Subject: Vacuum tube lifter on a movable jib crane

Hello,

We are a start-up renting lifting aids to small mills, bakeries and coffee roasters, where people still lift 25 kg sacks by hand. We need a vacuum tube lifter on a portable column jib crane. The first six must be with users in five months; after that we expect 40 a year.

The lifter takes 35 kg at up to 50 m/min (0.83 m/s). One hand must guide the sack, tip it 90 degrees onto its edge, and turn it so that it holds square at each quarter turn. The top of a sack lies 0.25 to 1.45 m above the floor, and our smallest flat face is 300 x 200 mm. The jib is rated 140 kg, because some customers will hang a hoist on it later. It should reach 1.6 m from its pivot and swing through 220 degrees. We also want a second, light swinging arm for hand tools up to 10 kg.

Nothing may be fixed to the floor. Staff lean on things, so it must resist tipping five times over at rated load. It travels on a 2,000 kg pallet truck (forks 85 mm high when down, 550 mm wide) through doors 2.2 m high and 1.6 m wide. Ceilings are 3.6 m. One person must make it ready in ten minutes without power tools.

The rooms are dusty and have no socket nearby. There is plant air at 4 to 6 bar, 900 l/min of free air, on 15 x 9 mm hose with NW 7.2 couplings. If the air fails, a load may sink at no more than 0.2 m/s.

We can pay EUR 9,500 a unit. The maker is a steel fabricator with a small machine shop and one qualified welder. Special tooling must stay under EUR 8,000 in all.

Regards,
Operations

---

**What a 35 kg sack asks of the tube**

The sack weighs 343 N, and handle and head add about 30 N. The tube both holds and lifts, so its area sets the force. At -600 mbar an 80 mm tube gives 0.06 x 5,027 = 302 N, which is too little. A 100 mm tube gives 0.06 x 7,854 = 471 N, and hovers at 373 / 7,854 = 0.0475 N/mm2, or -475 mbar.

The same vacuum holds the sack. Inside its seal the 270 x 170 mm head has about 32,600 mm2, over four times the tube's area, so with the sack level the grip outpulls the lift.

**Through a 2.2 m door, and up to 1.45 m**

Trolley, ejector, union, shortened tube, handle and head take 1,084 mm below the rail. To put a sack's top at 1.45 m, the rail's underside must stand above 2.53 m. A fixed column that high does not pass the door. A folding one would leave a person holding about 100 kg of upper tube, head and arms. So the column telescopes: a 150 mm square tube slides over a 120 mm one, with 1,220 mm of travel. The crane stands 3.20 m high when raised and 1.98 m when lowered.

The jib's pivot sits beside the upper tube. On top of the column, its 445 mm post would bring the lowered height to 2.4 m.

A bought worm-geared rack jack for 500 kg does the lifting and holds by itself. It rises 4.19 mm a turn. For 250 kg the 225 mm crank needs 2,450 x 4.19 / (2 x pi x 225) = 7 N without friction, or some 22 N at a third efficiency. A motor would add cost and need a socket.

**Standing free with 140 kg at arm's length**

The trolley reaches 1,852 mm from the pivot, which lies 150 mm off the column's axis in x and y. The load therefore hangs up to 1,305 mm outside the feet: 1,400 N x 1.305 m = 1.83 kNm. Tools on the second arm add 0.14 kNm.

Two steel plates 1,400 mm square and 50 mm thick weigh 1,539 kg and hold back 1,539 x 9.81 x 0.697 = 10.5 kNm, 5.3 times the moment of both loads. Two 40 mm plates give only 4.3. Concrete of the needed weight would be about 310 mm thick instead of 100, and would use up the door's height. Flame-cut plate with unmachined faces is also the cheapest ballast this fabricator can make, which the unit price needs.

Feet of 100 mm hollow section at the corners let the forks in.

**Sliding joints that carry bending**

With the jib straight out, the column sees 1,400 N x 2.0 m = 2.8 kNm. Fully raised, the guides are only 359 mm apart, so each end carries 7.8 kN, or about 9.5 kN with the arms' own weight and the tools. At the top of the lower tube, round acetal pads in pairs bear flat on steel shim rings (2 x 523 mm2, 9.1 MPa), so no screw carries the couple. At the mouth of the upper tube sit four flat acetal pads.

Shims take up the tubes' tolerances and leave 0.5 mm a side. That play lets the trolley's outer position drop about 6 mm.

Overall bending of the upper tube is only about 25 MPa, but the pads press on its 5 mm wall. I estimate 240 MPa there, above the yield of S235, so this tube is S355. The estimate must be tested.

**Two arms on one head**

Each arm has its own axis on a diagonal of the column. The lugs stand 474 mm apart, so the jib's load puts 2.59 / 0.474 = 5.5 kN on each. Bronze bushes of 28 mm bore and 24 mm length see 8 MPa. At a friction of 0.1, about 10 N at the trolley swings the full load.

The jib ends on rubber bumpers, and a steel pin takes over 4 degrees further on. The second arm stops at a third bumper or at the jib, because the two share a sector.

The second arm's bare slot would give a tool nothing to hang on. So an acetal slider with an eye runs on the slot's ledges, where 98 N rest on 880 mm2, and two bolts through the arm stop it at either end. Resting on the ledges alone it could lift 5 mm and tip, so a shoulder grips them from below with 0.4 mm of play.

**A rail held at its tip**

An unsupported 2 m rail would put all its bending into the root. A 16 mm tie rod holds the tip, at up to 1,400 x 1,757 / 346 = 7.1 kN, or 45 MPa in the M16 thread. The rail bends most with the load 1.4 m out. There the tie pulls 5.3 kN along a line 173 mm above the rail's middle, which makes 0.92 kNm. Its two 4 mm side walls alone would see 35 MPa.

Four acetal wheels on ball bearings run on ledges inside the 70 x 140 mm section, sheltered from dust. At 1% rolling resistance the full load needs 14 N. The hose hanger's long slider keeps the trolley at least 402 mm from the pivot, so the lifter stays clear of the column.

**Vacuum without a socket**

A blower needs electricity, so compressed air drives an ejector. Lifting at 0.83 m/s draws about 200 Nl/min, and the bleed hole 25. To get that from the air available, one jet passes through three suction stages, and rubber flaps shut off the two weaker stages as the vacuum deepens. The 3.5 mm drive nozzle passes about 11 Nl/min per mm2 and bar absolute: 9.6 x 7 x 11 = 740 Nl/min at 6 bar, near 790 l/min of free air.

Below it a ball bearing and a ring seal let the tube turn endlessly. A limiting valve opens at -600 mbar. If the air fails, a flap shuts, and the 2 mm bleed hole lets a sealed load sink at about 0.1 m/s.

**One hand for four movements**

The trigger moves one spindle by 9 mm. Its needle first lets air into the tube, and the handle sinks. At the end of its stroke the disc shuts the port to the head, and the bleed hole frees the sack. A separate release valve would need its own seat and duct in the grip. But past 5 mm the needle leaves its orifice and a hanging sack drops fast, and a full squeeze lets go of it. A thumb catch on the grip must stop the spindle at 5 mm until it is pressed, as it also is to lower the empty head.

The grip's foot hinges in a bell, with air passing through the joint, and its slot stops the tilt at 0 and 90 degrees. Below it a disc turns, and a snap bolt finds one of four holes. A bayonet lets the handle off to clean its filter.

**Forty a year, with EUR 8,000 for tooling**

Moulds for grip and bell, with their crossing ducts, would exceed that budget and hold up the first six cranes. These parts are sintered in PA12, tumbled where rings seal, and painted airtight. The tooling money is kept for the dies of the two aluminium rails.

With one welder, the steelwork above the base is mostly laser-cut plate and sawn tube joined by plain fillet welds. The lugs' bush seats are bored in line after welding. Union, nozzles and the tube's upper adapter are turned; the ejector and trolley bodies and the tool slider are milled.

Jack, lift tube, ball valve, limiting valve, couplings, bearings and indexing plungers are bought.

**Hose, assembly and service**

The hose climbs behind the column, slides through a clip on the head, follows the hanger along the rail and hangs in a loop to the ball valve. A cord with two balls works that valve from below.

The base, columns and arm posts are welded and painted first. The lower column is bolted down with eight M16 bolts, the jack goes on, and the upper column is lowered over the lower one. Its slide pads enter from below and can be changed that way. Then come the arms, trolley and union, then the tube, which screws onto its adapters by its own wire, and last the handle and head.

**Check against the brief**

- 35 kg: met in force, 471 N against 373 N. Vacuum at 4 bar to be tested.
- 0.83 m/s: to be tested. I estimate 235 Nl/min from the ejector against 225 needed, a thin margin, and porous sacks will rise more slowly. At 4 bar the nozzle passes 5/7 of the air, so at best 168 Nl/min and 0.6 m/s: missed. Can you hold 6 bar at the crane, or is that speed enough?
- One-handed use: met for guiding; not shown for tipping, as the face of a sack held at 90 degrees lies 133 mm beside the tilt axis, and at least 343 x 0.133 = 46 Nm swing it back. How far an edge set down first relieves the hand has to be worked out. Turning is missed, as the hand leaves the grip to lift the snap bolt. A finger lever at the grip must lift the bolt instead; how its pull crosses the tilt joint at 0 and at 90 degrees has to be worked out, and lifting and twisting with one hand is to be tested. Safe lowering is missed as well, until the thumb catch has its place beside the valve and a spring to return it.
- 90 degree tilt, quarter turns: met in range. A tipped sack hangs by friction on the seal, to be tested. At a friction of 0.5 that is 0.0475 x 32,600 x 0.5 = 774 N, 2.3 times its weight where vacuum lifters need twice. A head of 242 x 160 mm would hold only 632 N, 1.8 times.
- Sack tops at 0.25 to 1.45 m: met, 0.13 to 1.63 m, with the column fully raised.
- 300 x 200 mm face: met, the 270 x 170 mm head leaves 15 mm all round.
- 140 kg on the jib: met in the sections worked out, with 45 MPa in steel that yields at 235 and 35 MPa in aluminium that yields at some 170; the column wall is to be tested.
- Reach 1.6 m: met, 1.85 m. Swing 220 degrees: met, 251, if the second arm is moved aside and the crank is parked pointing down.
- Second arm, 10 kg: met, with the tools on the slider in its slot. Even without the stay, 98 N x 1.71 m = 168 Nm put 45 MPa on the arm's two 4 x 53 mm side walls alone, which yield at some 170.
- Tipping five times over: met, 5.3; the column's weight makes up for the arms' own overhang.
- Truck: met, about 1,750 kg (estimated), and fork room 100 mm high and 894 mm wide.
- Door: met, 1.98 m high (2.03 m if the crank points up) and 1.40 m wide, with both arms pointing forward and the slack tube tied up. On the truck it stands a few centimetres higher.
- Ceiling: met, 3.20 m.
- Ready in ten minutes: missed, as an arm can stand over the crank; the time is to be tested. Full travel takes 291 turns, about five minutes at one a second. Neither arm may stand over the crank meanwhile, because both cross its circle when lowered and can trap a hand. Latches on the column head must hold both arms forward, and open by a cord from the floor, since the raised head is out of reach. Their pins have to be worked out for someone who leans on an arm's tip: 200 N at 2.0 m make 400 Nm.
- Air: met by calculation, 790 of 900 l/min, on the given hose and coupling. No socket is needed.
- Dust: to be tested; felt filters in head and handle keep it from the ejector, but the trigger's air inlet has none. A felt ring over its six holes has to be worked out. Flour dust can also explode: which zones do your customers' rooms have? Until that is known, static charge on tube and plastics stays an open hazard.
- Sinking below 0.2 m/s: about 0.1 m/s for sealed goods; to be tested on porous sacks.
- First six in five months: to be tested; the only special tooling to wait for is the rails' dies. 40 a year: not shown; the one welder's hours per crane have to be added up.
- EUR 9,500 and EUR 8,000: not costed; a priced parts list and the dies' prices are needed before release. Plain plate ballast, hand drives and mould-free plastics serve them.

The model below still lacks the thumb catch, finger lever and latches. No crane goes to a user before all three are in.

design.py (build123d, millimetres) builds the pieces and their assembly, and ends with product, the parts list, where each made piece names the folder of its shop programs. Its other words: bodies: what moves as one, the first standing still; joins: how the copies of a body hold; joints: a tree, each at 0 in the pose drawn; stops: copies that meet at the end of a range; couples: gears, screws, belts and cables; followers: pushed along until they touch; springs: their two ends; cables: drawn only; order: each copy with the way it comes from, and how far; show: about six seconds of the product at work; slings: cloth or cord fast to two bodies; bends: pressed aside as the other moves; limbs: a latch, tab or flap that bends as part of its piece; carries: the load of its use; yearly: how many are made in a year; spec: the ratings, loads, sizes and flows of such a product; drives: what moves each axis; tools: tool points with their payload; unit: two parts of one bought reducer or screw. Part 1 of 5:

FILE: design.py
"""One-hand vacuum tube lifter, 35 kg, with ejector, on a portable telescopic column jib crane, 140 kg."""
import math
from collections import namedtuple

from build123d import *


# at: the mouth; along: into the metal; d: the drill; depth: of the full diameter; tap, ream: finished sizes
Drilled = namedtuple("Drilled", "at along d depth tap tap_depth pitch ream", defaults=(0, 0, 0, 0))
X, Y, Z = Vector(1, 0, 0), Vector(0, 1, 0), Vector(0, 0, 1)
UP = (Align.CENTER, Align.CENTER, Align.MIN)
DOWN = (Align.CENTER, Align.CENTER, Align.MAX)
SIDES = (1, -1)
PRESS = 0.04  # interference of axles and nozzles
BUSH_PRESS = 0.06  # the same of bushes
PLASTIC_PRESS = 0.08  # the same in plastics, and of knurled plungers
RUN = 0.06  # clearance of spindles
BUSH_RUN = 0.1  # of journals, whose bushes close in when pressed
FIT_UP = 0.15  # on each side of what goes into a section, or between plates; these are welded over a gauge

# ---------------------------------------------------------------- base
BASE, BASE_PLATE = 1400, 50
FOOT_LENGTH, FOOT_WIDTH, FOOT_HEIGHT, FOOT_WALL, FOOT_CORNER = 250, 150, 100, 6, 9
DECK = FOOT_HEIGHT + 2 * BASE_PLATE
FOOT_PLATE, FOOT_PLATE_T, FOOT_BOLT_PITCH = 460, 15, 185
FOOT_BOLTS = [Vector(i * FOOT_BOLT_PITCH, j * FOOT_BOLT_PITCH).rotate(Axis.Z, 45) for i in (-1, 0, 1) for j in (-1, 0, 1) if i or j]
DECK_HOLES = [Drilled(p + Z * BASE_PLATE, -Z, 14, 40, 16, 33) for p in FOOT_BOLTS]
RIB_LENGTH, RIB_HEIGHT, RIB_T = 145, 40, 10

# ---------------------------------------------------------------- telescopic column
COLUMN_FOOT = DECK + FOOT_PLATE_T
LOWER, LOWER_WALL, LOWER_CORNER, LOWER_LENGTH = 120, 6, 12, 1730
LID, LID_T = 112, 12
LID_Z = COLUMN_FOOT + LOWER_LENGTH
UPPER, UPPER_WALL, UPPER_CORNER, UPPER_LENGTH = 150, 5, 10, 1655
UPPER_BORE = UPPER - 2 * UPPER_WALL
SHIM_T, SLIDE_PLAY = 1.5, 0.5  # the shims are picked, from none to 3 thick, to suit the two tubes (EN 10219)
COLLAR_Z, COLLAR, COLLAR_T, COLLAR_TAB = 1270, 164, 25, 15
UPPER_Z = COLLAR_Z + COLLAR_T
COLUMN_TOP = UPPER_Z + UPPER_LENGTH
COLUMN_PLUG_T, COLUMN_PLUG_LEDGE = 5, 3  # the ledge takes a fillet weld all round, which runs onto the head lugs at full height
PAD_WIDTH, PAD_HEIGHT, PAD_SCREW_PITCH = 96, 56, 64
PAD_T = (UPPER_BORE - LOWER) / 2 - SHIM_T - SLIDE_PLAY
FACES = (X, Y, -X, -Y)
PAD_SCREWS = [(n * (UPPER / 2) + Z.cross(n) * (s * PAD_SCREW_PITCH / 2) + Z * (PAD_HEIGHT / 2), n) for n in FACES for s in SIDES]
UPPER_HOLES = [Drilled(p, -n, 9, UPPER_WALL + 1) for p, n in PAD_SCREWS]
PAD_HOLES = [Drilled(Vector(s * PAD_SCREW_PITCH / 2, 0, PAD_T), -Z, 9, PAD_T + 1) for s in SIDES]  # for heat-set inserts M8
GUIDE, GUIDE_PEG, GUIDE_PEG_LENGTH, GUIDE_PITCH, GUIDE_DROP, GUIDE_SHIM = 40, 25, 9, 56, 28, 36  # the tube's inner weld seam passes between two pads
GUIDE_SEATS = [(n * (LOWER / 2) + Z.cross(n) * (s * GUIDE_PITCH / 2) + Z * (LOWER_LENGTH - GUIDE_DROP), n) for n in FACES for s in SIDES]
LOWER_HOLES = [Drilled(p, -n, GUIDE_PEG - 0.3, LOWER_WALL + 2, ream=GUIDE_PEG) for p, n in GUIDE_SEATS]

# ---------------------------------------------------------------- jack post
POST_X, POST, POST_WALL, POST_CORNER, POST_TOP = -134, 50, 4, 6, 1705
POST_LENGTH = POST_TOP - COLUMN_FOOT
RIB_OFFSET = (POST + RIB_T) / 2
NECK, NECK_WALL, NECK_CORNER = 45, 2, 4
BAND_Z, BAND, BAND_WALL, BAND_CORNER, BAND_HEIGHT = 1533, 60, 4, 8, 20
BAND_X = POST_X + (BAND - POST) / 2 - BAND_WALL  # it lies against the post
STRAP_T, STRAP_BEND, STRAP_GAP, STRAP_SCREW_X = 3, 3, 54, -90
STRAP_LEG = -COLLAR / 2 - 0.5 - (POST_X - STRAP_GAP / 2 - STRAP_T)
STRAP_BACK = POST_X - STRAP_GAP / 2 - STRAP_T
STRAP_HOLES = [Drilled(Vector(STRAP_SCREW_X - STRAP_BACK, s * (STRAP_GAP / 2 + STRAP_T), COLLAR_T / 2), Y * -s, 6.6, STRAP_T + 1) for s in SIDES]
COLLAR_HOLES = [Drilled(Vector(STRAP_SCREW_X, s * STRAP_GAP / 2, COLLAR_T / 2), Y * -s, 5, 17, 6, 13) for s in SIDES]
SPINE_X, SPINE_T, SPINE_FOOT, SPINE_TOP = POST_X + POST / 2, 10, 1570, 1897
CLASP_WIDTH, CLASP_T, CLASP_Z = 23, 5, 1729

# ---------------------------------------------------------------- rack jack, bought complete; its frame has X to the right, Y up, Z to the front
PINION_X, PINION_Z = -170, 1834
RACK_MODULE, PRESSURE_ANGLE, PINION_TEETH, WHEEL_TEETH = 4, 20, 10, 30
RACK_PITCH = math.pi * RACK_MODULE
RACK, RACK_FACE, RACK_BELOW, RACK_ABOVE = 25, 17.5, 340, 1033  # face and lengths from the pinion's centre
RACK_GAPS = range(-24, 82)
RACK_X = RACK_FACE + RACK / 2
RACK_HEAD, RACK_HEAD_HEIGHT, RACK_HEAD_TAPER = 36, 73, 12
RACK_PIN, RACK_PIN_LENGTH, RACK_PIN_AT = 10, 36, Vector(RACK_X, -321)  # meets the jack's underside as the upper stop
FORK_BOLT_X, FORK_BOLT_Z, FORK_HOLE = PINION_X + RACK_X, 2920, 12.5
FORK_LENGTH, FORK_HEIGHT, FORK_T, FORK_Z, FORK_GAP = 87, 62, 8, 2882, RACK + 1
JACK_LEFT, JACK_RIGHT, JACK_BOTTOM, JACK_TOP, JACK_CORNERS = -38, SPINE_X - PINION_X, -81, 38, (4, 14)
JACK_FRONT, JACK_REAR, JACK_BOSS, JACK_BOSS_FRONT, JACK_CAP = 23, -60, 38, 29, 24
JACK_SEAM, JACK_SEAM_X, JACK_NIPPLE = 1.2, 2, Vector(31, -74)
JACK_BOLTS = [Vector(JACK_RIGHT - 9, y) for y in (26, -71)]
CLASP_FRONT, CLASP_REAR = JACK_FRONT + FIT_UP + CLASP_T, JACK_REAR - FIT_UP - CLASP_T
NECK_LENGTH = PINION_Z + JACK_BOTTOM - POST_TOP
GEAR_ROOM, JOURNAL, JOURNAL_ENDS = 0.25, 20, (JACK_REAR + 4, JACK_FRONT)
WORM_WHEEL, WORM_WHEEL_T, WORM_PLANE, WORM_CENTRES = 60, 20, -36, 44
WORM, WORM_LENGTH, WORM_JOURNAL, WORM_TAIL, WORM_SQUARE = 27, 40, 16, 40, 11
CRANK_RADIUS, CRANK_Z, CRANK_T, CRANK_END, CRANK_HUB, CRANK_HUB_Z = 225, 42, 10, 22, 28, (39, 56)
CRANK_GRIP, CRANK_GRIP_LENGTH, CRANK_SPINDLE, CRANK_SPINDLE_LENGTH, CRANK_SPINDLE_HEAD = 22, 90, 12, 80, 18
CRANK_SCREW_DEPTH = 14
HEIGHT_UP = JACK_BOTTOM - RACK_PIN_AT.Y - RACK_PIN / 2
HEIGHT_DOWN = FORK_Z - SPINE_TOP
CRANK_RISE = RACK_PITCH * PINION_TEETH / WHEEL_TEETH  # mm a turn

# ---------------------------------------------------------------- column head
PIVOT = 150  # both slew axes stand on the column's diagonals
SLEW, ARM_SLEW = 238, 22
LUG_WIDTH, LUG_T, LUG_NOSE, LUG_ROOT = 70, 20, 45, 136
LUG_EYES = [Location((PIVOT, s * PIVOT, 0), (0, 0, s * 45)) for s in (-1, 1)]
LUG_WEB, LUG_WEB_FILLET, LUG_WELD_GAP = 40, 10, 0.6  # the gap on each side takes the tube's tolerance (EN 10219)
PIVOT_BUSH, PIVOT_BORE, PIVOT_FLANGE, PIVOT_FLANGE_T, PIVOT_FLOAT = 34, 28, 44, 4, 0.8
SLEEVE_BORE, SLEEVE_LENGTH = 20.5, LUG_T + PIVOT_FLANGE_T + 2 * PIVOT_FLOAT
RAIL_Z, PIVOT_POST_LENGTH = 2480, 445
PIVOT_POST_TOP = RAIL_Z + PIVOT_POST_LENGTH
LUG_LEVELS = (RAIL_Z - PIVOT_FLANGE_T - LUG_T, PIVOT_POST_TOP + PIVOT_FLOAT + PIVOT_FLANGE_T)
# Rail and second arm run squarely onto rubber bumpers on steel pads. A steel pin takes over 4 degrees further on, with the rubber half pressed
SLEW_ENDS, ARM_SLEW_ENDS = (180, 431), (-72, 179.5)
BUMPER, BUMPER_HEIGHT, BUMPER_STUD, BUMPER_STUD_LENGTH, BUMPER_PAD, BUMPER_PAD_T, BRACKET_T, BRACKET_FOOT = 50, 25, 10, 12, 56, 15, 20, (-10, 62)
BUMPER_LEVER, ARM_BUMPER_LEVER, BUMPER_RISE, ARM_BUMPER_RISE = 185, 165, (115, 28), 110  # rises above the rail's underside
BUMPER_PAD_HOLES = [Drilled(Z * BUMPER_PAD_T, -Z, 8.5, BUMPER_PAD_T + 5, BUMPER_STUD, BUMPER_PAD_T + 3)]
STOP_PIN, STOP_PIN_LENGTH, STOP_PIN_AT = 30, 40, Vector(-73, 0).rotate(Axis.Z, sum(SLEW_ENDS) / 2)
HOSE_GUIDE_AT, HOSE_GUIDE, HOSE_GUIDE_WIDTH, HOSE_GUIDE_T, HOSE_GUIDE_REACH = Vector(-83, -3), 20, 15, 0.8, 18  # DIN 3016
LUG_CLAMP_PITCH = 120  # two holes in the web, by which it is screwed down for welding and boring
LUG_CLAMPS = [Vector(UPPER / 2 + LUG_WEB / 2, s * LUG_CLAMP_PITCH / 2) for s in SIDES]
STOP_LUG_HOLES = [Drilled((LUG_EYES[0] * Pos(HOSE_GUIDE_AT)).position, Z, 5, 16, 6, 13), *(Drilled(p, Z, 6.6, LUG_T + 1) for p in LUG_CLAMPS)]

# ---------------------------------------------------------------- jib; its frame has X along the rail, from the slew axis
PIVOT_POST, PIVOT_POST_WALL, PIVOT_POST_CORNER, BLOCK_T = (90, 70), 4, 8, 20
BLOCK_HOLES = [Drilled(Z * BLOCK_T, -Z, 17.5, BLOCK_T + 7, 20, BLOCK_T + 5)]
RAIL_WIDTH, RAIL_HEIGHT, RAIL_WALL, RAIL_ROOT, RAIL_TIP = 70, 140, 4, 46, 2000
LEDGE, LEDGE_T, RAIL_SLOT, RAIL_CHANNEL, RAIL_TOP_SLOT = 27, 5, 20, 40, 17
TEE_EDGE, TEE_MOUTH, TEE_HEIGHT, TEE_LIP, TEE_DEPTH = 14, 8.6, 16, 3, 8
CHEEK_T, CHEEK_REAR, CHEEK_FRONT = 6, -38, 150
RAIL_SCREW_X = (70, 95, 120)
RAIL_SCREW_Z = (TEE_EDGE, RAIL_HEIGHT - TEE_EDGE)
SLOT_NUT = (74, 15, 6)
SLOT_NUT_HOLES = [Drilled(Vector(x - RAIL_SCREW_X[1], 0, SLOT_NUT[2]), -Z, 6.8, 10, 8, 8.5) for x in RAIL_SCREW_X]
WHEEL, WHEEL_T, WHEEL_INSIDE, WHEEL_BASE = 56, 18, 12, 130
AXLE_Z = LEDGE + WHEEL / 2
BUFFER, BUFFER_LENGTH, BUFFER_X = 40, RAIL_WIDTH - 2 * (RAIL_WALL + FIT_UP), (72, 1972)
STOP_SPACER = (14, 1.5)  # tube and wall; the through bolts clamp on it
STRAP_LUG_T, STRAP_LUG_X, STRAP_LUG_BEND_X, STRAP_LUG_DROP, STRAP_LUG_EYE = 3, 1960, 2030, 38, 27
STRAP_LUG_HOLE, STRAP_LUG_EYE_D = 5.5, 12
STRAP_LUG_PLAN = [(STRAP_LUG_X, RAIL_WIDTH / 2), (RAIL_TIP - 10, RAIL_WIDTH / 2), (STRAP_LUG_BEND_X - 10, 12), (STRAP_LUG_BEND_X + STRAP_LUG_T, 12)]
HOOK_WIRE, HOOK_LENGTH, HOOK_TOP, HOOK_BOTTOM = 5, 45, 7, 10  # on the wire's centre line
HOOK_LEAN = math.degrees(math.asin((HOOK_BOTTOM - HOOK_TOP) / (HOOK_LENGTH - HOOK_TOP - HOOK_BOTTOM)))
PULL_STRAP = [(7, 10, 9, 0), (3, 10, 13, 0), (-8, 10, 13, 0), (-30, 22, 5, 0), (-70, 20, 4, 25), (-115, 16, 4, 65), (-160, 18, 5, 110), (-205, 25, 9, 150), (-240, 25, 14, 170), (-250, 23, 6, 170)]  # height, width, thickness, twist
STRAP_LUG_SCREWS = [Vector(1975, s * 28) for s in SIDES]
RAIL_HOLES = [*(Drilled(Vector(x, RAIL_WIDTH / 2, AXLE_Z), -Y, 11, RAIL_WIDTH + 2) for x in BUFFER_X),
              *(Drilled(p, Z, 4.2, 11, 5, 8) for p in STRAP_LUG_SCREWS)]
EAR_LENGTH, EAR_HEIGHT, EAR_T, EAR_GAP, EAR_HOLE_PITCH = 72, 100, 8, 33, 50
TIE_ROOT, TIE_TIP = Vector(88, 0, 2900), Vector(1925, 0, 2655)
TIE_SPAN = (TIE_TIP - TIE_ROOT).length
TIE, TIE_LENGTH, TIE_THREAD, TIE_START, ROD_CHAMFER = 16, 1470, 100, 68, 1
TURNBUCKLE, TURNBUCKLE_LENGTH, TURNBUCKLE_AT, TIE_STUD = 28, 200, 1476, 170
ANCHOR_HEEL, ANCHOR_BLADE, ANCHOR_FOOT, ANCHOR_EYE, ANCHOR_HOOK = 1885, 15.6, 39, 17, 10
ANCHOR_EYE_D, ANCHOR_FILLET = 16.2, 5.5
RAIL_WEB = RAIL_HEIGHT - LEDGE + LEDGE_T  # the floor of the top channel
ANCHOR_FOOT_T = TEE_HEIGHT - 0.4
ANCHOR_SET_X = ANCHOR_HEEL + 10
ANCHOR_HOLES = [Drilled(Vector(ANCHOR_SET_X, 0, RAIL_WEB + ANCHOR_FOOT_T), -Z, 6.8, ANCHOR_FOOT_T + 4, 8, ANCHOR_FOOT_T + 2.5)]

# ---------------------------------------------------------------- second arm
ARM_POST, ARM_RAIL_Z, ARM_WIDTH, ARM_HEIGHT, ARM_WALL, ARM_SLOT, ARM_BEVEL = 60, 2545, 60, 85, 4, 16, 22
ARM_ROOT, ARM_TIP = 31, 2000  # tip
SHOE_REAR, SHOE_FRONT, SHOE_HEIGHT, SHOE_T = -22, 218, 60, 6
SHOE_BOLT, SHOE_SCREWS = (123, 57), [(50, 62), (196, 68)]  # along the arm, above the rail's underside
ARM_STOPS = [(400, 64), (ARM_TIP - 30, 64)]
SOLE_LENGTH, SOLE_WIDTH, SOLE_T, SOLE_PIN_X, SOLE_PIN_LENGTH = 160, 50, 6, 178, 24
SOLE_HOLES = [Drilled(Vector(SOLE_PIN_X, 0, SOLE_T), -Z, 7.8, SOLE_T + 3, ream=8)]
STAY_ROOT, STAY_TIP = Vector(56, 0, 2896), Vector(1480, 0, 2658)  # tip
STAY_SPAN = (STAY_TIP - STAY_ROOT).length
STAY, STAY_START, STAY_THREAD = 10, 42, 45
STAY_LENGTH = round(STAY_SPAN - 2 * STAY_START)
TAB_LENGTH, TAB_HEIGHT, TAB_T, TAB_HOLE_PITCH = 40, 70, 10, 40
TEE_LENGTH, TEE_FOOT, TEE_RISE, TEE_T = 30, 56, 41, 10
TEE_SCREWS = [Vector(0, s * 17) for s in SIDES]
TEE_HOLES = [Drilled(Vector(0, TEE_T / 2, STAY_TIP.Z - ARM_RAIL_Z - ARM_HEIGHT), -Y, 10.2, TEE_T + 1),
             *(Drilled(p + Z * TEE_T, -Z, 9, TEE_T + 1) for p in TEE_SCREWS)]
ARM_ROOF = 8
ARM_SPACER, SHOE_SPACER, ARM_SPACER_LENGTH = (12, 1.5), (22, 2), ARM_WIDTH - 2 * (ARM_WALL + FIT_UP)
TOOL_SLIDER_X, TOOL_SLIDER, TOOL_SLIDER_FOOT, TOOL_SLIDER_TOP, TOOL_SHOE = 1700, 80, -32, 72, (27, 8)  # its top reaches the stop bolts' spacers
TOOL_EYE, TOOL_EYE_Z, TOOL_WEB, TOOL_WEB_TOP, TOOL_PLAY = 12, -18, 6, -6, 0.4  # the play is on each side of the slot, and under it
ARM_HOLES = [Drilled(Vector(SHOE_BOLT[0], ARM_WIDTH / 2, SHOE_BOLT[1]), -Y, 17, ARM_WIDTH + 2),
             *(Drilled(Vector(x, ARM_WIDTH / 2, z), -Y, 9, ARM_WIDTH + 2) for x, z in SHOE_SCREWS + ARM_STOPS),
             *(Drilled(p + Vector(STAY_TIP.X, 0, ARM_HEIGHT), -Z, 6.8, ARM_ROOF + 5, 8, ARM_ROOF + 2.5) for p in TEE_SCREWS)]

# ---------------------------------------------------------------- trolley; heights from the rail's underside
TROLLEY_X, HANGER_X, HANGER_LENGTH = 1520, 605, 60
HANGER_SLIDER, HANGER_SHOE = 210, (36, 52, 6)  # inside the rail, it keeps the trolley so far out that the lifter clears column and rack
TROLLEY_LENGTH, TROLLEY_TOP, TROLLEY_BLADE, TROLLEY_T, TROLLEY_SHOULDER = 200, 74, 16, 24, 21
TROLLEY_EDGE, TROLLEY_APEX, TROLLEY_APEX_WIDTH = -3, -37, 28
TROLLEY_POCKETS = [[(8, -32), (32, -4), (8, -4)], [(18, -30), (84, -4), (39, -4)]]
TROLLEY_HOLES = [Drilled(Z * TROLLEY_APEX, Z, 8.5, 34, 10, 28)]
AXLE_SEAT, AXLE, WHEEL_BEARING, WHEEL_BEARING_T, WHEEL_BEARING_Y = 14, 10, 26, 8, 17  # 6000-2RS
CLIP_GROOVE, CLIP_T, CLIP_WIDTH, CLIP_BACK, CLIP_LUG, CLIP_EYE, AXLE_END = 9.6, 1, 1.1, 1.8, 3.3, 1.5, 29  # DIN 471 10 x 1
HANGER_EYE, CLIP_DROP = -34, 15
EYE_BOLT_Z, EYE, EYE_T, EYE_SHANK = 2432, 20, 12, 35  # DIN 444 M10

# ---------------------------------------------------------------- ejector; its frame has Y along the nozzles and z = 0 at its underside
EJECTOR_TURN, EJECTOR_Z = -23, 2344
EJECTOR_WIDTH, EJECTOR_LENGTH, EJECTOR_HEIGHT, JET_Z = 54, 220, 72, 44
COVER_T, GASKET_T, GASKET_SQUEEZED = 4, 1, 0.85
COVER_SCREWS = [(y, z) for y in range(-100, 101, 50) for z in (6, EJECTOR_HEIGHT - 6)]
STAGES, STAGE_Z, STAGE_FLOOR, POCKET_CORNER = [(-72, -56), (-48, -20), (20, 50)], (12, 60), -13, 6.5
MANIFOLD_Z, MANIFOLD_FLOOR, PORT_Z, FLAP_SCREW_Z = (12, 36), -19, 19, 28.5
FLAP_WIDTH, FLAP_LENGTH, FLAP_DROP = 14, 20, 16
VALVE_Y, VALVE_X, ELBOW_X, LEVER_Y = -91, 65, 113, -118
COVER_FACE = EJECTOR_WIDTH / 2 + GASKET_SQUEEZED + COVER_T
VALVE_LENGTH = 64
ELBOW_REACH = ELBOW_X - COVER_FACE - VALVE_LENGTH
LEVER_LENGTH, LEVER_WIDTH, LEVER_T, LEVER_ANGLE, STEM, STEM_FLATS = 166, 30, 3, 45, 8, 6
SILENCER, SILENCER_LENGTH = 42, 150
PLUG, PLUG_LENGTH, PLUG_HEAD, PLUG_RING = 20, 14, 25, (24, 20.2, 1.5)  # DIN 908 M20 x 1.5 on a DIN 7603 ring
# Each bore narrows from inlet to throat and widens over its flare to the outlet; y: of the inlet face
Nozzle = namedtuple("Nozzle", "outside length inlet throat outlet flare collar collar_length y")
DRIVE_NOZZLE = Nozzle(16, 17, 9, 3.5, 5, 9, 18, 3, -83)  # a Laval nozzle
MIXING_NOZZLE = Nozzle(14, 40, 14.5, 10, 12, 16, 15.6, 10, -66)
SECOND_NOZZLE = Nozzle(18, 54, 16, 14, 16, 24, 20, 12, -22)
DIFFUSER = Nozzle(25, 54, 22, 18, 22, 34, 27, 4, 36)
DRIVE_NOSE, STAGE_PORTS = (7, 6), (14, 10, 10)
NOZZLE_CONE = 60
EJECTOR_END = EJECTOR_LENGTH / 2
FLAP_Y = [(a + b) / 2 for a, b in STAGES[1:]]
EJECTOR_END_HOLES = [Drilled(Vector(0, EJECTOR_END, JET_Z), -Y, 40.5, 20, 42, 17, 1.5),  # silencer, M42 x 1.5
                     *(Drilled(Vector(0, EJECTOR_END, JET_Z), -Y, n.outside - 0.3, depth, ream=n.outside) for n, depth in ((DIFFUSER, 64), (SECOND_NOZZLE, 134))),
                     Drilled(Vector(0, EJECTOR_END, 6), -Y, 4.2, 12, 5, 9),  # spare fixing, M5
                     Drilled(Vector(0, -EJECTOR_END, JET_Z), Y, PLUG - 1.5, 30, PLUG, 15, 1.5),
                     *(Drilled(Vector(0, -EJECTOR_END, JET_Z), Y, n.outside - 0.2, depth, ream=n.outside) for n, depth in ((DRIVE_NOZZLE, 42), (MIXING_NOZZLE, 66))),
                     Drilled(Vector(0, 0, 0), Z, 22.5, 26, 24, 17, 1.5)]  # union, M24 x 1.5
EJECTOR_FRONT_HOLES = [Drilled(Vector(EJECTOR_WIDTH / 2, VALVE_Y, JET_Z), -X, 11.8, 24, 13.16, 12, 1.337),  # ball valve, G1/4
                       *(Drilled(Vector(EJECTOR_WIDTH / 2, y, z), -X, 3.3, 9.5, 4, 7) for y, z in COVER_SCREWS)]
EJECTOR_REAR_HOLES = [*(Drilled(Vector(MANIFOLD_FLOOR, (a + b) / 2, PORT_Z + 1), X, d, 8) for (a, b), d in zip(STAGES, STAGE_PORTS)),
                      Drilled(Vector(MANIFOLD_FLOOR, 0, PORT_Z + 6), X, 14, 14),
                      *(Drilled(Vector(MANIFOLD_FLOOR, y, FLAP_SCREW_Z), X, 2.5, 9, 3, 7) for y in FLAP_Y),
                      *(Drilled(Vector(-EJECTOR_WIDTH / 2, y, z), X, 3.3, 9.5, 4, 7) for y, z in COVER_SCREWS)]
MOUNT_LENGTH, MOUNT_WIDTH, MOUNT_T = 110, 44, 8
MOUNT_Z = -GASKET_SQUEEZED - MOUNT_T
BOW, BOW_SPAN, BOW_SLOPE, BOW_BEND, BOW_APEX_BEND, BOW_FOOT, BOW_THREAD = 8, 84, 10, 14, 40, -21, 30
BOW_PEAK = EYE_BOLT_Z - EJECTOR_Z + 0.05  # where its two slopes would meet
COUPLING_Z, COUPLING_LENGTH, FERRULE, FERRULE_LENGTH = JET_Z - 28, 66, 18, 14
CORD, CORD_Y, BALL, RED_BALL, BLACK_BALL, CORD_LOOP = 3, LEVER_Y - 6, 26, (122, 1672), (85, 1520), (112, 1418)

# ---------------------------------------------------------------- rotary union; z = 0 under the mounting plate's seal
UNION_Z = EJECTOR_Z + MOUNT_Z - GASKET_SQUEEZED
UNION, UNION_BORE, UNION_THREAD, UNION_PITCH, UNION_RELIEF = 44, 17, 24, 1.5, 21.6
UNION_TOP, UNION_SHOULDER, UNION_LAND, UNION_SEAT, UNION_END = 23, -64, 32, -80, -106
UNION_RING_Z, UNION_GROOVE, GROOVE_WIDTH = -73, 27.4, 4
UNION_BEARING = (25, 47, 12)  # 6005-2RS
UNION_NUT_Z = UNION_SEAT - UNION_BEARING[2]
UNION_RELIEF_Z, UNION_RUN_OUT = (UNION_NUT_Z - 3, UNION_NUT_Z + 0.5), 4
LIMITER_Z, LIMITER, LIMITER_LENGTH = -38, 36, 110
GAUGE_Z, GAUGE_THREAD, GAUGE_PITCH, GAUGE_PLUG_LENGTH = -45, 9.73, 0.907, 9  # plugged port for a gauge, G1/8
UNION_HOLES = [Drilled(Vector(UNION / 2, 0, GAUGE_Z), -X, 8.8, 16, GAUGE_THREAD, 10, GAUGE_PITCH), Drilled(Vector(0, UNION / 2, LIMITER_Z), -Y, 14.5, 23, 16, 20, 1.5)]
SEAT_NUT, SEAT_NUT_LENGTH, SEAT_FLOOR, SEAT_THREAD = 36, 28, 5, 17
SEAT_PORTS = [Vector(7, 0).rotate(Axis.Z, a) for a in range(0, 360, 60)]
SEAT_NUT_HOLES = [*(Drilled(p - Z * SEAT_NUT_LENGTH, Z, 5, SEAT_FLOOR + 1) for p in SEAT_PORTS),
                  Drilled(Z * -SEAT_NUT_LENGTH, Z, 2.5, SEAT_FLOOR + 3, 3, SEAT_FLOOR + 1)]
ADAPTER, ADAPTER_NECK, ADAPTER_TOP, ADAPTER_LENGTH = 93, 88, -66, 60

# ---------------------------------------------------------------- lift tube, 100 mm in a 120 mm sleeve
HANDLE_Z, HANDLE_TURN = 1661, -50
CUFF, CUFF_BORE, CUFF_LENGTH, CLAMP_WIDTH, CLAMP_T = 97, 92, 45, 12, 0.8
WIRE_LEAD, WIRE_ROOT, WIRE_ROOT_GAP, WIRE_FLANK = 12, 89.4, 1.6, 30  # the tube's wire stands out inside its cuffs, and screws into the adapters' grooves
LOWER_CUFF_Z = 4  # above the cup's rim
UPPER_CUFF_Z = UNION_Z + ADAPTER_TOP - ADAPTER_LENGTH + 2
TUBE_LENGTH = UPPER_CUFF_Z - HANDLE_Z - LOWER_CUFF_Z - CUFF_LENGTH
TUBE_CREST, TUBE_WALL, TUBE_FOLDS = 104, 1, 42
SLEEVE, SLEEVE_WALL, SLEEVE_FOLDS, SLEEVE_HEMS = 120, 0.8, 32, (22, 56)
SLEEVE_NECK = CUFF + 2 * (CLAMP_T + SLEEVE_WALL)
SLEEVE_STRAP, SLEEVE_STRAP_T, SLEEVE_INSET = 24, 1.5, 9
SLEEVE_HEIGHT = TUBE_LENGTH + 2 * (CUFF_LENGTH - SLEEVE_INSET)
LIFT_UP, LIFT_DOWN = 60, 1440

# ---------------------------------------------------------------- handle; its frame has X toward the trigger and z = 0 at the cup's rim
CUP, CREASE_Z, CREASE_TILT = 102, -17, 15
# Three lugs on the grip's spigot carry the load in the lower adapter. With the catch lifted the handle turns out, and its filter lies free
SPIGOT_FOOT, SPIGOT_NECK, SPIGOT, SPIGOT_GROOVE, SPIGOT_RING_Z, SPIGOT_TOP = 86, 77.4, 75, 70.6, 20, 26
BAYONET, BAYONET_Z, BAYONET_ANGLES, BAYONET_LUG, BAYONET_TURN, BAYONET_PLAY = 84.4, (7, 13), range(40, 360, 120), 40, 50, 0.3
FILTER_T, FILTER_WINDOW = 4, 64
CATCH_WIDTH, CATCH_TONGUE, CATCH_T, CATCH_LEAF, CATCH_FOOT, CATCH_ROOT, CATCH_SHOULDER, CATCH_TOP = 24, 12, 3, 1.5, -27, -18, -2, 16
CATCH_TOOTH, CATCH_BITE, CATCH_LAND, CATCH_LEAD_IN, CATCH_LIFT = 8, 2, 1.8, 30, 8  # the last two in degrees
CUP_SCREWS = [(62, -13), (-62, -13), (0, (CATCH_FOOT + CATCH_ROOT) / 2)]  # angle, height
CUP_SCREW_SEAT, CATCH_SCREW_SEAT = 48, 53
# centre x, centre z, tilt, half length, half width
GRIP_SECTIONS = [(0, CREASE_Z, CREASE_TILT, 52.4, 50.6), (-3, -29, 13, 42, 39), (-7, -44, 9, 31.5, 27), (-12, -62, 4, 26, 21),
                 (-19, -85, 0, 23.5, 19.5), (-30, -112, 0, 22.5, 19), (-40, -136, 0, 22, 18.5), (-43, -152, 0, 20, 16.5), (-44, -164, 0, 15, 12)]
FUNNEL_SECTIONS = [*((0, z, 0, FILTER_WINDOW / 2, FILTER_WINDOW / 2) for z in (SPIGOT_TOP + 1, 4)), (0, -4, 0, 29.5, 29.5), (-5, -28, 13, 28, 27), (-12, -38.5, 9, 20, 18)]
KNUCKLE_DUCT = [(-22, -96), (-22, -123), (-31, -134), (-33, -152), (-7, -180), (-12, -200), (-53, -172), (-53, -134), (-42, -119), (-42, -103), (-39, -96)]
KNUCKLE_DUCT_WIDTH, GRIP_WALL = 21, 3
TILT_Z, KNUCKLE, KNUCKLE_WIDTH, KNUCKLE_PLAY, TILT_HUB, TILT_WINDOW = -192, 44, 32, 0.3, 14, 27
TILT_RING, TILT_GROOVE, TILT_DOVETAIL, TILT_GROOVE_DEPTH = 31, 39.4, (31.2, 32.4), 2.1  # each O-ring is stretched under the dovetail of its groove
TILT_PIN, TILT_PIN_LENGTH, TILT_SEAT, TILT_BOSS, TILT_BOSS_Y, TILT_RIB = 8, 55, 7.95, 16, 17, 4
TILT_PLUG, TILT_PLUG_PITCH, TILT_PLUG_LENGTH, TILT_PLUG_Y = 10, 1, 5, 33
HEEL, INSTEP = Vector(-63, 0, 14), Vector(-26, 0, 46)  # from the tilt axis
# From the trigger back: air inlet with its needle, the tube's chamber with the shuttle, a port, the head's chamber with the spring
VALVE_Z, VALVE_PORT, VALVE_FRONT, VALVE_STROKE, VALVE_ROOM, VALVE_WALL = -75, 23, -12, 9, 32, 2
SHUTTLE, SHUTTLE_T, SPINDLE, SPINDLE_TIP, SPRING_GUIDE, SPRING_GUIDE_LENGTH, INLET_WASHER = 26, 2, 5, 9, 9, 3, 20
# The needle opens 10 mm2 a mm: 35 kg hover at 2 mm, and sink at 0.85 m/s at 5 mm (56 mm2), where the spindle meets the pressure pad.
# Against the pad it leaves the orifice, to lower light goods and the empty head
ORIFICE, ORIFICE_DEPTH, NEEDLE, NEEDLE_LENGTH = 16, 5.5, (15.8, 13.6), 5
SHUTTLE_BACK = VALVE_FRONT - GASKET_T - SHUTTLE_T
VALVE_REAR = SHUTTLE_BACK - GASKET_T - VALVE_STROKE
TUBE_DUCT = [(VALVE_REAR, VALVE_Z), (VALVE_FRONT, VALVE_Z), (VALVE_FRONT, -58), (-6, -50), (-6, -22), (VALVE_REAR, -22)]
HEAD_DUCT = [(-70, -62), (VALVE_REAR - VALVE_WALL, -62), (VALVE_REAR - VALVE_WALL, -93), (-14, -93), (-14, -98), (-70, -98)]
VALVE_SEAT, VALVE_SEAT_PITCH, VALVE_SEAT_THREAD, VALVE_SEAT_RELIEF, VALVE_SEAT_DEPTH = 28, 1, 4, 26.6, 6
VALVE_SEAT_FLANGE, VALVE_SEAT_LENGTH, VALVE_GUIDE, VALVE_GUIDE_END = 30, 7.5, 9, 11
INLET_HOLES = [Drilled(Vector(7.9, 0, VALVE_SEAT_LENGTH).rotate(Axis.Z, a), -Z, 6.5, 4) for a in range(0, 360, 60)]
SPRING, SPRING_WIRE, SPRING_FREE, SPRING_COILS, SPRING_SEAT = 12, 1.2, 31, 7, -37  # 18 N hold the inlet shut against -600 mbar
SPRING_FITTED = SHUTTLE_BACK - SPRING_SEAT
PRESSURE_PAD, PRESSURE_PAD_LENGTH = 8, SPRING_FITTED - SPRING_GUIDE_LENGTH - NEEDLE_LENGTH  # inside the spring
TRIGGER_PIVOT, TRIGGER_WIDTH, TRIGGER_HUB, TRIGGER_TRAVEL, TRIGGER_ROOF, TRIGGER_FLOOR = Vector(13, 0, -52), 16, 10, 20, -46, -4
TRIGGER_FACE = [(19, TRIGGER_ROOF), (19, -56), (18, -75), (16.5, -86), (14.5, -94)]
TRIGGER_BACK = [(11.5, -94), (SPINDLE_TIP, -79.5), (SPINDLE_TIP, -62), (TRIGGER_PIVOT.X - TRIGGER_HUB / 2, TRIGGER_PIVOT.Z)]
TRIGGER_RECESS = [(30, TRIGGER_ROOF), (7, TRIGGER_ROOF), (2, -60), (TRIGGER_FLOOR, -88), (TRIGGER_FLOOR, -96.5), (30, -96.5)]
BLEED, BLEED_AT = 2, Vector(TRIGGER_FLOOR, 0, -94.5)
SMALL_PIN, SMALL_PIN_LENGTH = 3, 28  # of trigger and adjuster
# The hover adjuster's vane throttles the air from the open head between 75 and 370 mm2; a load shuts that air off, so no lift is lost
ADJUSTER_Z, ADJUSTER, ADJUSTER_HEAD, ADJUSTER_GROOVE, ADJUSTER_WAIST, ADJUSTER_FLUTES, VANE_T = -112, 18, 22, 14.8, 15, 12, 2.5
ADJUSTER_FACE, ADJUSTER_SEAT, ADJUSTER_RING_X, ADJUSTER_PIN_X, ADJUSTER_END, VANE_TIP = -7, -12, -14.6, -19, -22, -41.5
ADJUSTER_PIN_AT = Vector(ADJUSTER_PIN_X, 0, ADJUSTER_Z + (ADJUSTER_WAIST + SMALL_PIN) / 2 + 0.2)
SHELL_SCREW, SHELL_SCREW_LENGTH, SHELL_SCREW_RECESS = 2.9, 6.5, 2.6
HEEL_SCREW, BROW_SCREW, FRONT_SCREW_Z = (-57.5, -171), (-9, -25, -165.5), -199

# ---------------------------------------------------------------- bell, connection disc and suction head
TURRET, BELL, BELL_RIM_Z, BELL_RING_T = 68, 118, -245, 8
BELL_FLARE = [(TURRET / 2, -215), (37, -223), (49, -230), (57, -239), (BELL / 2, BELL_RIM_Z)]
TURRET_BROW = [(-38, -162), (4, -166), (38, -204)]
CHEEK_DUCT = (28, 19, 28)  # length, inner and outer face
SLOT_LAND, SLOT_LEAD_IN, SLOT_FLARE = 42, 50, 1  # outside its sealing lands the slot is wider than the O-rings, and leads them in at 14 degrees
CROSS_DUCT_Z = (-225, -217.5)
DISC, DISC_T, DISC_SPIGOT, DISC_SPIGOT_TOP, DISC_GROOVE, DISC_BORE = 96, 8, 38, -226, 33.6, 26
DISC_NECK, DISC_NECK_Z, DISC_THREAD, DISC_PITCH, DISC_END = 64, -265, 48, 2, -283
DISC_RELIEF, DISC_RELIEF_Z = 45, DISC_NECK_Z - 4
DISC_RING_Z = DISC_SPIGOT_TOP - 5.5
INDEX_RADIUS, INDEX_PIN, INDEX_BODY, INDEX_TOP, INDEX_STROKE = 42, 4, 8, -224, 6
# Turned back from its shoulder by a quarter turn at most, which lowers it 0.5, the head finds one of four holes, and stands square to the index
SAFETY_Z, SAFETY_HOLE, SAFETY_HOLE_DROP = -260.5, 5.2, 0.3
DISC_HOLES = [*(Drilled(Vector(INDEX_RADIUS, 0, BELL_RIM_Z + DISC_T).rotate(Axis.Z, a), -Z, 4.2, DISC_T + 1) for a in range(0, 360, 90)),
              *(Drilled(n * (DISC_NECK / 2) + Z * (SAFETY_Z - SAFETY_HOLE_DROP), -n, SAFETY_HOLE, 7) for n in FACES)]
RING_SCREWS, RING_SCREW_SEAT = [Vector(53.5, 0).rotate(Axis.Z, a) for a in range(45, 360, 90)], -240
RING_HOLES = [Drilled(p + Z * BELL_RING_T, -Z, 2.5, BELL_RING_T + 3, 3, BELL_RING_T + 1) for p in RING_SCREWS]
BOSS, BOSS_TOP, BOSS_FLANGE_Z, BOSS_SPIGOT = 96, -254, -268, 60
BOSS_MOUTH, BOSS_THREAD_Z, BOSS_END = 49.8, DISC_RELIEF_Z - 0.5, -285  # the mouth squeezes an O-ring 44 x 3 in the disc's relief
BOSS_SCREWS = [Vector(42, 0).rotate(Axis.Z, a) for a in range(45, 360, 90)]
BOSS_HOLES = [*(Drilled(p + Z * BOSS_FLANGE_Z, Z, 3.3, 11, 4, 9) for p in BOSS_SCREWS),
              Drilled(Vector(-BOSS / 2, 0, SAFETY_Z), X, 6.8, 21, INDEX_BODY, 19)]
HEAD_LENGTH, HEAD_WIDTH, HEAD_CORNER, HEAD_TAPER, HEAD_HEIGHT, HEAD_WALL = 270, 170, 34, 9, 47, 6
HEAD_TOP = BOSS_FLANGE_Z - GASKET_SQUEEZED
SEAL_WIDTH, SEAL_HEIGHT, SEAL_PROUD, SEAL_INSET, SEAL_SQUEEZE = 10, 26, 9, 6, 1  # sealing profile 10 x 26, squeezed from both sides
HEAD_ROOM_INSET, HEAD_VAULT_INSET, HEAD_RIB, HEAD_RIB_DEPTH, HEAD_RING, HEAD_RING_DEPTH = 19, 13, 4, 24.5, 94, 17
SACK_STOP_T, SACK_STOP_Z, SACK_STOP_BOSS = 1.5, -28, 12
SACK_STOP_SCREWS = [Vector(i * 78, j * 40) for i in SIDES for j in SIDES]
SACK_STOP_HOLE, SACK_STOP_GRID = 14, (20, 20, 7, 5)
HOSE, HOSE_END, HOSE_END_WAY = 15, Vector(750, 1525, FERRULE / 2), Vector(-1, -1, 0)  # air hose 15 x 9


# ================================================================ features that many pieces share
def facing(at, way, across=None):
    """A place whose z axis points along way."""
    return Location(Plane(origin=at, z_dir=way, x_dir=across))


def section(points):
    """The half section of a round piece, from (diameter, height) pairs."""
    with BuildSketch(Plane.XZ) as sketch:
        Polygon(*[(d / 2, z) for d, z in points], align=None)
    return sketch.sketch


def step(d, z0, z1, first=0.0, last=0.0):
    """One diameter of a half section from z0 to z1, with a chamfer at either end (negative in a bore)."""
    way = math.copysign(1, z1 - z0)
    return ([(d - 2 * first, z0), (d, z0 + way * abs(first))] if first else [(d, z0)]) + ([(d, z1 - way * abs(last)), (d - 2 * last, z1)] if last else [(d, z1)])


def round_piece(points):
    with BuildPart() as part:
        revolve(section(points), Axis.Z)
    return part.part


def ring(outside, bore, length, edge=0.0):
    return round_piece(step(outside, 0, length, edge, edge) + (step(bore, length, 0, -edge, -edge) if bore else [(0, length), (0, 0)]))


def drills(holes):
    """What drill, tap and reamer take away; a hole ends in the drill's point."""
    tools = []
    for h in holes:
        wide, deep = (h.tap, h.tap_depth) if h.tap else (h.ream or h.d, h.depth)
        core = [(h.d, deep), (h.d, h.depth)] if h.tap else [(h.d, h.depth)] if h.ream else []
        tools.append(facing(h.at, h.along) * round_piece([(0, 0), (wide, 0), (wide, deep), *core, (0, h.depth + 0.3 * h.d)]))
    return tools


def hollow_section(width, height, wall, corner, length):
    with BuildPart() as part:
        with BuildSketch():
            RectangleRounded(width, height, corner)
            RectangleRounded(width - 2 * wall, height - 2 * wall, corner - wall, mode=Mode.SUBTRACT)
        extrude(amount=length)
    return part.part


def side_view(points, width, radius=0.0):
    """An outline in x and z, extruded to both sides of y = 0."""
    with BuildPart() as part:
        with BuildSketch(Plane.XZ) as sketch:
            Polygon(*points, align=None)
            if radius:
                fillet(sketch.vertices(), radius)
        extrude(amount=width / 2, both=True)
    return part.part


# ================================================================ base and column
def make_base_foot():
    return hollow_section(FOOT_WIDTH, FOOT_HEIGHT, FOOT_WALL, FOOT_CORNER, FOOT_LENGTH)


def make_ballast_plate():
    with BuildPart() as part:
        with BuildSketch():
            RectangleRounded(BASE, BASE, 5)
        extrude(amount=BASE_PLATE)
    return part.part


def make_deck_plate():
    with BuildPart() as part:
        add(make_ballast_plate())
        add(drills(DECK_HOLES), mode=Mode.SUBTRACT)
    return part.part


def make_foot_plate():
    with BuildPart() as part:
        with BuildSketch():
            RectangleRounded(FOOT_PLATE, FOOT_PLATE, 3, rotation=45)
            with Locations(*FOOT_BOLTS, (POST_X, 0), (0, 0)):  # the last two drain post and column
                Circle(17.5 / 2, mode=Mode.SUBTRACT)
        extrude(amount=FOOT_PLATE_T)
    return part.part


def make_rib():
    with BuildPart() as part:
        with BuildSketch() as sketch:
            Rectangle(RIB_LENGTH, RIB_HEIGHT, align=Align.MIN)
            chamfer(sketch.vertices().group_by(Axis.X)[0].sort_by(Axis.Y)[0], 8)  # clears the column's weld
        extrude(amount=RIB_T)
    return part.part


def make_lower_column():
    with BuildPart() as part:
        add(hollow_section(LOWER, LOWER, LOWER_WALL, LOWER_CORNER, LOWER_LENGTH))
        add(drills(LOWER_HOLES), mode=Mode.SUBTRACT)
    return part.part


def make_column_lid():
    with BuildPart() as part:
        with BuildSketch():
            RectangleRounded(LID, LID, LOWER_CORNER - (LOWER - LID) / 2)
            Circle(20, mode=Mode.SUBTRACT)
        extrude(amount=LID_T)
    return part.part


def make_guide_pad():
    """Guides the upper column at the top of the lower one: it bears flat on that tube's wall, and its peg only keeps it in place."""
    return round_piece([(0, -GUIDE_PEG_LENGTH), *step(GUIDE_PEG + PLASTIC_PRESS, -GUIDE_PEG_LENGTH, 0, 0.7), *step(GUIDE, 0, PAD_T, 0, 2), (0, PAD_T)])


def make_upper_column():
    with BuildPart() as part:
        add(hollow_section(UPPER, UPPER, UPPER_WALL, UPPER_CORNER, UPPER_LENGTH))
        add(drills(UPPER_HOLES), mode=Mode.SUBTRACT)
    return part.part


def make_collar():
    """The slide pads go in and out through it."""
    with BuildPart() as part:
        with BuildSketch():
            RectangleRounded(COLLAR, COLLAR, 10)
            with Locations((-COLLAR / 2, 0)):
                Rectangle(2 * COLLAR_TAB, STRAP_GAP)
            RectangleRounded(UPPER_BORE + 1, UPPER_BORE + 1, UPPER_CORNER - UPPER_WALL, mode=Mode.SUBTRACT)
        extrude(amount=COLLAR_T)
        add(drills(COLLAR_HOLES), mode=Mode.SUBTRACT)
    return part.part


def make_slide_pad():
    with BuildPart() as part:
        with BuildSketch():
            RectangleRounded(PAD_WIDTH, PAD_HEIGHT, 4)
        extrude(amount=PAD_T)
        add(drills(PAD_HOLES), mode=Mode.SUBTRACT)
    return part.part


def make_pad_shim():
    with BuildPart() as part:
        with BuildSketch():
            RectangleRounded(PAD_WIDTH, PAD_HEIGHT, 4)
            with Locations(*[(h.at.X, 0) for h in PAD_HOLES]):
                Circle(4.25, mode=Mode.SUBTRACT)
        extrude(amount=SHIM_T)
    return part.part


def make_column_plug():
    """Closes the upper column, and keeps its end square under the pull of the head lugs."""
    with BuildPart() as part:
        with BuildSketch():
            RectangleRounded(UPPER - 2 * COLUMN_PLUG_LEDGE, UPPER - 2 * COLUMN_PLUG_LEDGE, UPPER_CORNER - COLUMN_PLUG_LEDGE)
        extrude(amount=COLUMN_PLUG_T)
    return part.part


def make_jack_post():
    return hollow_section(POST, POST, POST_WALL, POST_CORNER, POST_LENGTH)


def make_post_band():
    return hollow_section(BAND, BAND, BAND_WALL, BAND_CORNER, BAND_HEIGHT)


def make_post_neck():
    return hollow_section(NECK, NECK, NECK_WALL, NECK_CORNER, NECK_LENGTH)


def make_post_strap():
    """Steadies the post."""
    with BuildPart() as part:
        with BuildSketch() as sketch:
            Rectangle(STRAP_LEG, STRAP_GAP + 2 * STRAP_T, align=(Align.MIN, Align.CENTER))
            with Locations((STRAP_T, 0)):
                Rectangle(STRAP_LEG, STRAP_GAP, align=(Align.MIN, Align.CENTER), mode=Mode.SUBTRACT)
            fillet(sketch.vertices().group_by(Axis.X)[1], STRAP_BEND)
            fillet(sketch.vertices().group_by(Axis.X)[0], STRAP_BEND + STRAP_T)
        extrude(amount=COLLAR_T)
        add(drills(STRAP_HOLES), mode=Mode.SUBTRACT)
    return part.part


def make_jack_spine():
    left, right = -CLASP_FRONT, -CLASP_REAR
    with BuildPart() as part:
        with BuildSketch():
            Polygon((-20, SPINE_FOOT), (20, SPINE_FOOT), (20, CLASP_Z - 70), (right, CLASP_Z), (right, SPINE_TOP), (left, SPINE_TOP), (left, CLASP_Z), (-20, CLASP_Z - 20), align=None)
        extrude(amount=SPINE_T)
    return part.part


def make_jack_clasp():
    with BuildPart() as part:
        with BuildSketch():
            with Locations((JACK_RIGHT, CLASP_Z - PINION_Z)):
                Rectangle(CLASP_WIDTH, SPINE_TOP - CLASP_Z, align=(Align.MAX, Align.MIN))
            with Locations(*JACK_BOLTS):
                Circle(4.5, mode=Mode.SUBTRACT)
        extrude(amount=CLASP_T)
    return part.part


def make_rack_fork():
    with BuildPart() as part:
        with BuildSketch() as sketch:
            Rectangle(FORK_LENGTH, FORK_HEIGHT, align=(Align.MAX, Align.MIN))
            fillet(sketch.vertices().group_by(Axis.X)[0], 4)
            with Locations((FORK_BOLT_X + UPPER / 2, FORK_BOLT_Z - FORK_Z)):
                Circle(FORK_HOLE / 2, mode=Mode.SUBTRACT)
        extrude(amount=FORK_T)
    return part.part


# ================================================================ rack jack
def make_pinion_shaft(room=0.0):
    rear, front = JOURNAL_ENDS[0] - room, JOURNAL_ENDS[1] + room
    journal, half = JOURNAL + room / 2, RACK / 2 + room
    return round_piece([(0, rear), *step(journal, rear, -half), *step(2 * (RACK_FACE - GEAR_ROOM + 2 * room), -half, half), *step(journal, half, front), (0, front)])


def make_worm_wheel():
    return ring(WORM_WHEEL, JOURNAL, WORM_WHEEL_T, 1)


def worm_shaft(room=0.0):
    journal, half, tail = WORM_JOURNAL + room / 2, WORM_LENGTH / 2 + room, -WORM_TAIL - room
    return round_piece([(0, tail), *step(journal, tail, -half), *step(WORM + 6 * room, -half, half), *step(journal, half, CRANK_HUB_Z[0]), (0, CRANK_HUB_Z[0])])

def make_worm():
    with BuildPart() as part:
        add(worm_shaft())
        with Locations(Z * CRANK_HUB_Z[1]):
            Box(WORM_SQUARE, WORM_SQUARE, CRANK_HUB_Z[1] - CRANK_HUB_Z[0], align=DOWN)
            Cylinder(3, CRANK_SCREW_DEPTH, align=DOWN, mode=Mode.SUBTRACT)
    return part.part


WORM_AXIS = facing((0, -WORM_CENTRES, WORM_PLANE), -X, Y)


def make_jack_housing():
    with BuildPart() as part:
        with BuildSketch(Plane.XY.offset(JACK_REAR)) as sketch:
            with Locations((JACK_LEFT, JACK_BOTTOM)):
                Rectangle(JACK_RIGHT - JACK_LEFT, JACK_TOP - JACK_BOTTOM, align=Align.MIN)
            for corner, radius in zip(sketch.vertices().group_by(Axis.X)[0].sort_by(Axis.Y), JACK_CORNERS):
                fillet([v for v in sketch.vertices() if v.center() == corner.center()], radius)
            with Locations(*JACK_BOLTS):
                Circle(4.5, mode=Mode.SUBTRACT)
        extrude(amount=JACK_FRONT - JACK_REAR)
        with Locations((JACK_SEAM_X, JACK_BOTTOM, JACK_FRONT)):  # seam of worm case and rack guide
            Box(JACK_SEAM, -JACK_BOTTOM, JACK_SEAM, align=(Align.CENTER, Align.MIN, Align.MAX), mode=Mode.SUBTRACT)
        cap = JACK_BOSS_FRONT - JACK_SEAM
        revolve(section([(0, JACK_FRONT - JACK_SEAM), *step(JACK_BOSS, JACK_FRONT - JACK_SEAM, JACK_BOSS_FRONT, 0, 2), *step(JACK_CAP, JACK_BOSS_FRONT, cap), (0, cap)]), Axis.Z)
        with Locations((RACK_X, 0, 0)):
            Box(RACK + 2 * GEAR_ROOM, -4 * JACK_BOTTOM, RACK + 2 * GEAR_ROOM, mode=Mode.SUBTRACT)
        with Locations(Z * WORM_PLANE):
            Cylinder(WORM_WHEEL / 2 + 4 * GEAR_ROOM, WORM_WHEEL_T + 2 * GEAR_ROOM, mode=Mode.SUBTRACT)
        add([make_pinion_shaft(GEAR_ROOM), WORM_AXIS * worm_shaft(GEAR_ROOM)], mode=Mode.SUBTRACT)
    return part.part


def make_grease_nipple():
    """DIN 71412 A, M6; it stands on the housing."""
    with BuildPart() as part:
        add(hexagon(7, 3))
        revolve(section([(0, 3), (5, 3), (4.5, 6), (6.5, 7.5), (6.5, 8.5), (4, 10.5), (0, 10.5)]), Axis.Z)
    return part.part


def make_rack():
    slope, depth = math.tan(math.radians(PRESSURE_ANGLE)), 2.25 * RACK_MODULE
    mouth = RACK_PITCH / 4 + RACK_MODULE * slope
    gap = [(RACK_FACE + x, s * (mouth - x * slope)) for x, s in ((0, -1), (depth, -1), (depth, 1), (0, 1))]
    with BuildPart() as part:
        with BuildSketch():
            Polygon((RACK_FACE, RACK_ABOVE), (RACK_FACE + RACK, RACK_ABOVE), (RACK_FACE + RACK, -RACK_BELOW), (RACK_FACE, -RACK_BELOW),
                    *[(x, y + k * RACK_PITCH) for k in RACK_GAPS for x, y in gap], align=None)
            with Locations(RACK_PIN_AT):
                Circle(RACK_PIN / 2, mode=Mode.SUBTRACT)
        extrude(amount=RACK / 2, both=True)
    return part.part


def make_rack_head():
    half = [(RACK / 2, 0), (RACK_HEAD / 2, RACK_HEAD_TAPER), (RACK_HEAD / 2, RACK_HEAD_HEIGHT)]
    with BuildPart() as part:
        with BuildSketch():
            Polygon(*half, *[(-x, y) for x, y in half[::-1]], align=None)
            with Locations((0, FORK_BOLT_Z - PINION_Z - RACK_ABOVE)):
                Circle(FORK_HOLE / 2, mode=Mode.SUBTRACT)
        extrude(amount=RACK / 2, both=True)
    return part.part


def make_crank():
    """Fast on the worm's square; z as on the worm."""
    shoulder = CRANK_Z + CRANK_T + CRANK_SPINDLE_LENGTH
    with BuildPart() as part:
        with BuildSketch(Plane.XY.offset(CRANK_Z)):
            with Locations((CRANK_RADIUS / 2, 0)):
                SlotCenterToCenter(CRANK_RADIUS, CRANK_END)
        extrude(amount=CRANK_T)
        revolve(section([(0, CRANK_HUB_Z[0]), *step(CRANK_HUB, *CRANK_HUB_Z, 1, 1), (0, CRANK_HUB_Z[1])]), Axis.Z)
        with Locations(X * CRANK_RADIUS):
            add(round_piece([(0, CRANK_Z), *step(CRANK_SPINDLE, CRANK_Z, shoulder), *step(CRANK_SPINDLE_HEAD, shoulder, shoulder + 8, 0, 1), (0, shoulder + 8)]))
        Box(WORM_SQUARE, WORM_SQUARE, CRANK_HUB_Z[1], align=UP, mode=Mode.SUBTRACT)
    return part.part


def make_crank_grip():
    floor = CRANK_SPINDLE_LENGTH - 0.6
    return round_piece([*step(CRANK_GRIP, 0, CRANK_GRIP_LENGTH, 2, 0.5), *step(CRANK_SPINDLE_HEAD + 0.5, CRANK_GRIP_LENGTH, floor), *step(CRANK_SPINDLE + 0.2, floor, 0)])


# ================================================================ column head and jib
def make_head_lug():
    with BuildPart() as part:
        with BuildSketch() as sketch:
            with Locations((LUG_NOSE, 0)):
                Rectangle(LUG_NOSE + LUG_ROOT, LUG_WIDTH, align=(Align.MAX, Align.CENTER))
            fillet(sketch.vertices().group_by(Axis.X)[-1], 8)
            with Locations((-PIVOT * math.sqrt(2), 0)):
                RectangleRounded(UPPER, UPPER, UPPER_CORNER, rotation=45, mode=Mode.SUBTRACT)
            Circle(PIVOT_BUSH / 2, mode=Mode.SUBTRACT)
        extrude(amount=LUG_T)
    return part.part


def make_stop_lug():
    """Both lower eyes in one plate, whose web ties two corners of the column together; its origin lies on the column's axis."""
    with BuildPart() as part:
        with Locations(*LUG_EYES):
            add(make_head_lug())
        with BuildSketch():
            with Locations((UPPER / 2 + LUG_WEB, 0)):
                Rectangle(LUG_WEB + UPPER_CORNER, UPPER, align=(Align.MAX, Align.CENTER))
        extrude(amount=LUG_T)
        fillet(part.edges().filter_by(Axis.Z).filter_by_position(Axis.X, UPPER / 2 + LUG_WEB - 1, UPPER / 2 + LUG_WEB + 1), LUG_WEB_FILLET)
        with BuildSketch():
            RectangleRounded(UPPER, UPPER + 2 * LUG_WELD_GAP, UPPER_CORNER)
        extrude(amount=LUG_T, mode=Mode.SUBTRACT)
        add(drills(STOP_LUG_HOLES), mode=Mode.SUBTRACT)
    return part.part


def make_slew_bumper():
    return round_piece([(0, -BUMPER_STUD_LENGTH), *step(BUMPER_STUD, -BUMPER_STUD_LENGTH, 0, 0.6), *step(BUMPER, 0, BUMPER_HEIGHT, 0, 1), (0, BUMPER_HEIGHT)])


def make_bumper_pad():
    with BuildPart() as part:
        with BuildSketch():
            RectangleRounded(BUMPER_PAD, BUMPER_PAD, 6)
        extrude(amount=BUMPER_PAD_T)
        add(drills(BUMPER_PAD_HOLES), mode=Mode.SUBTRACT)
    return part.part
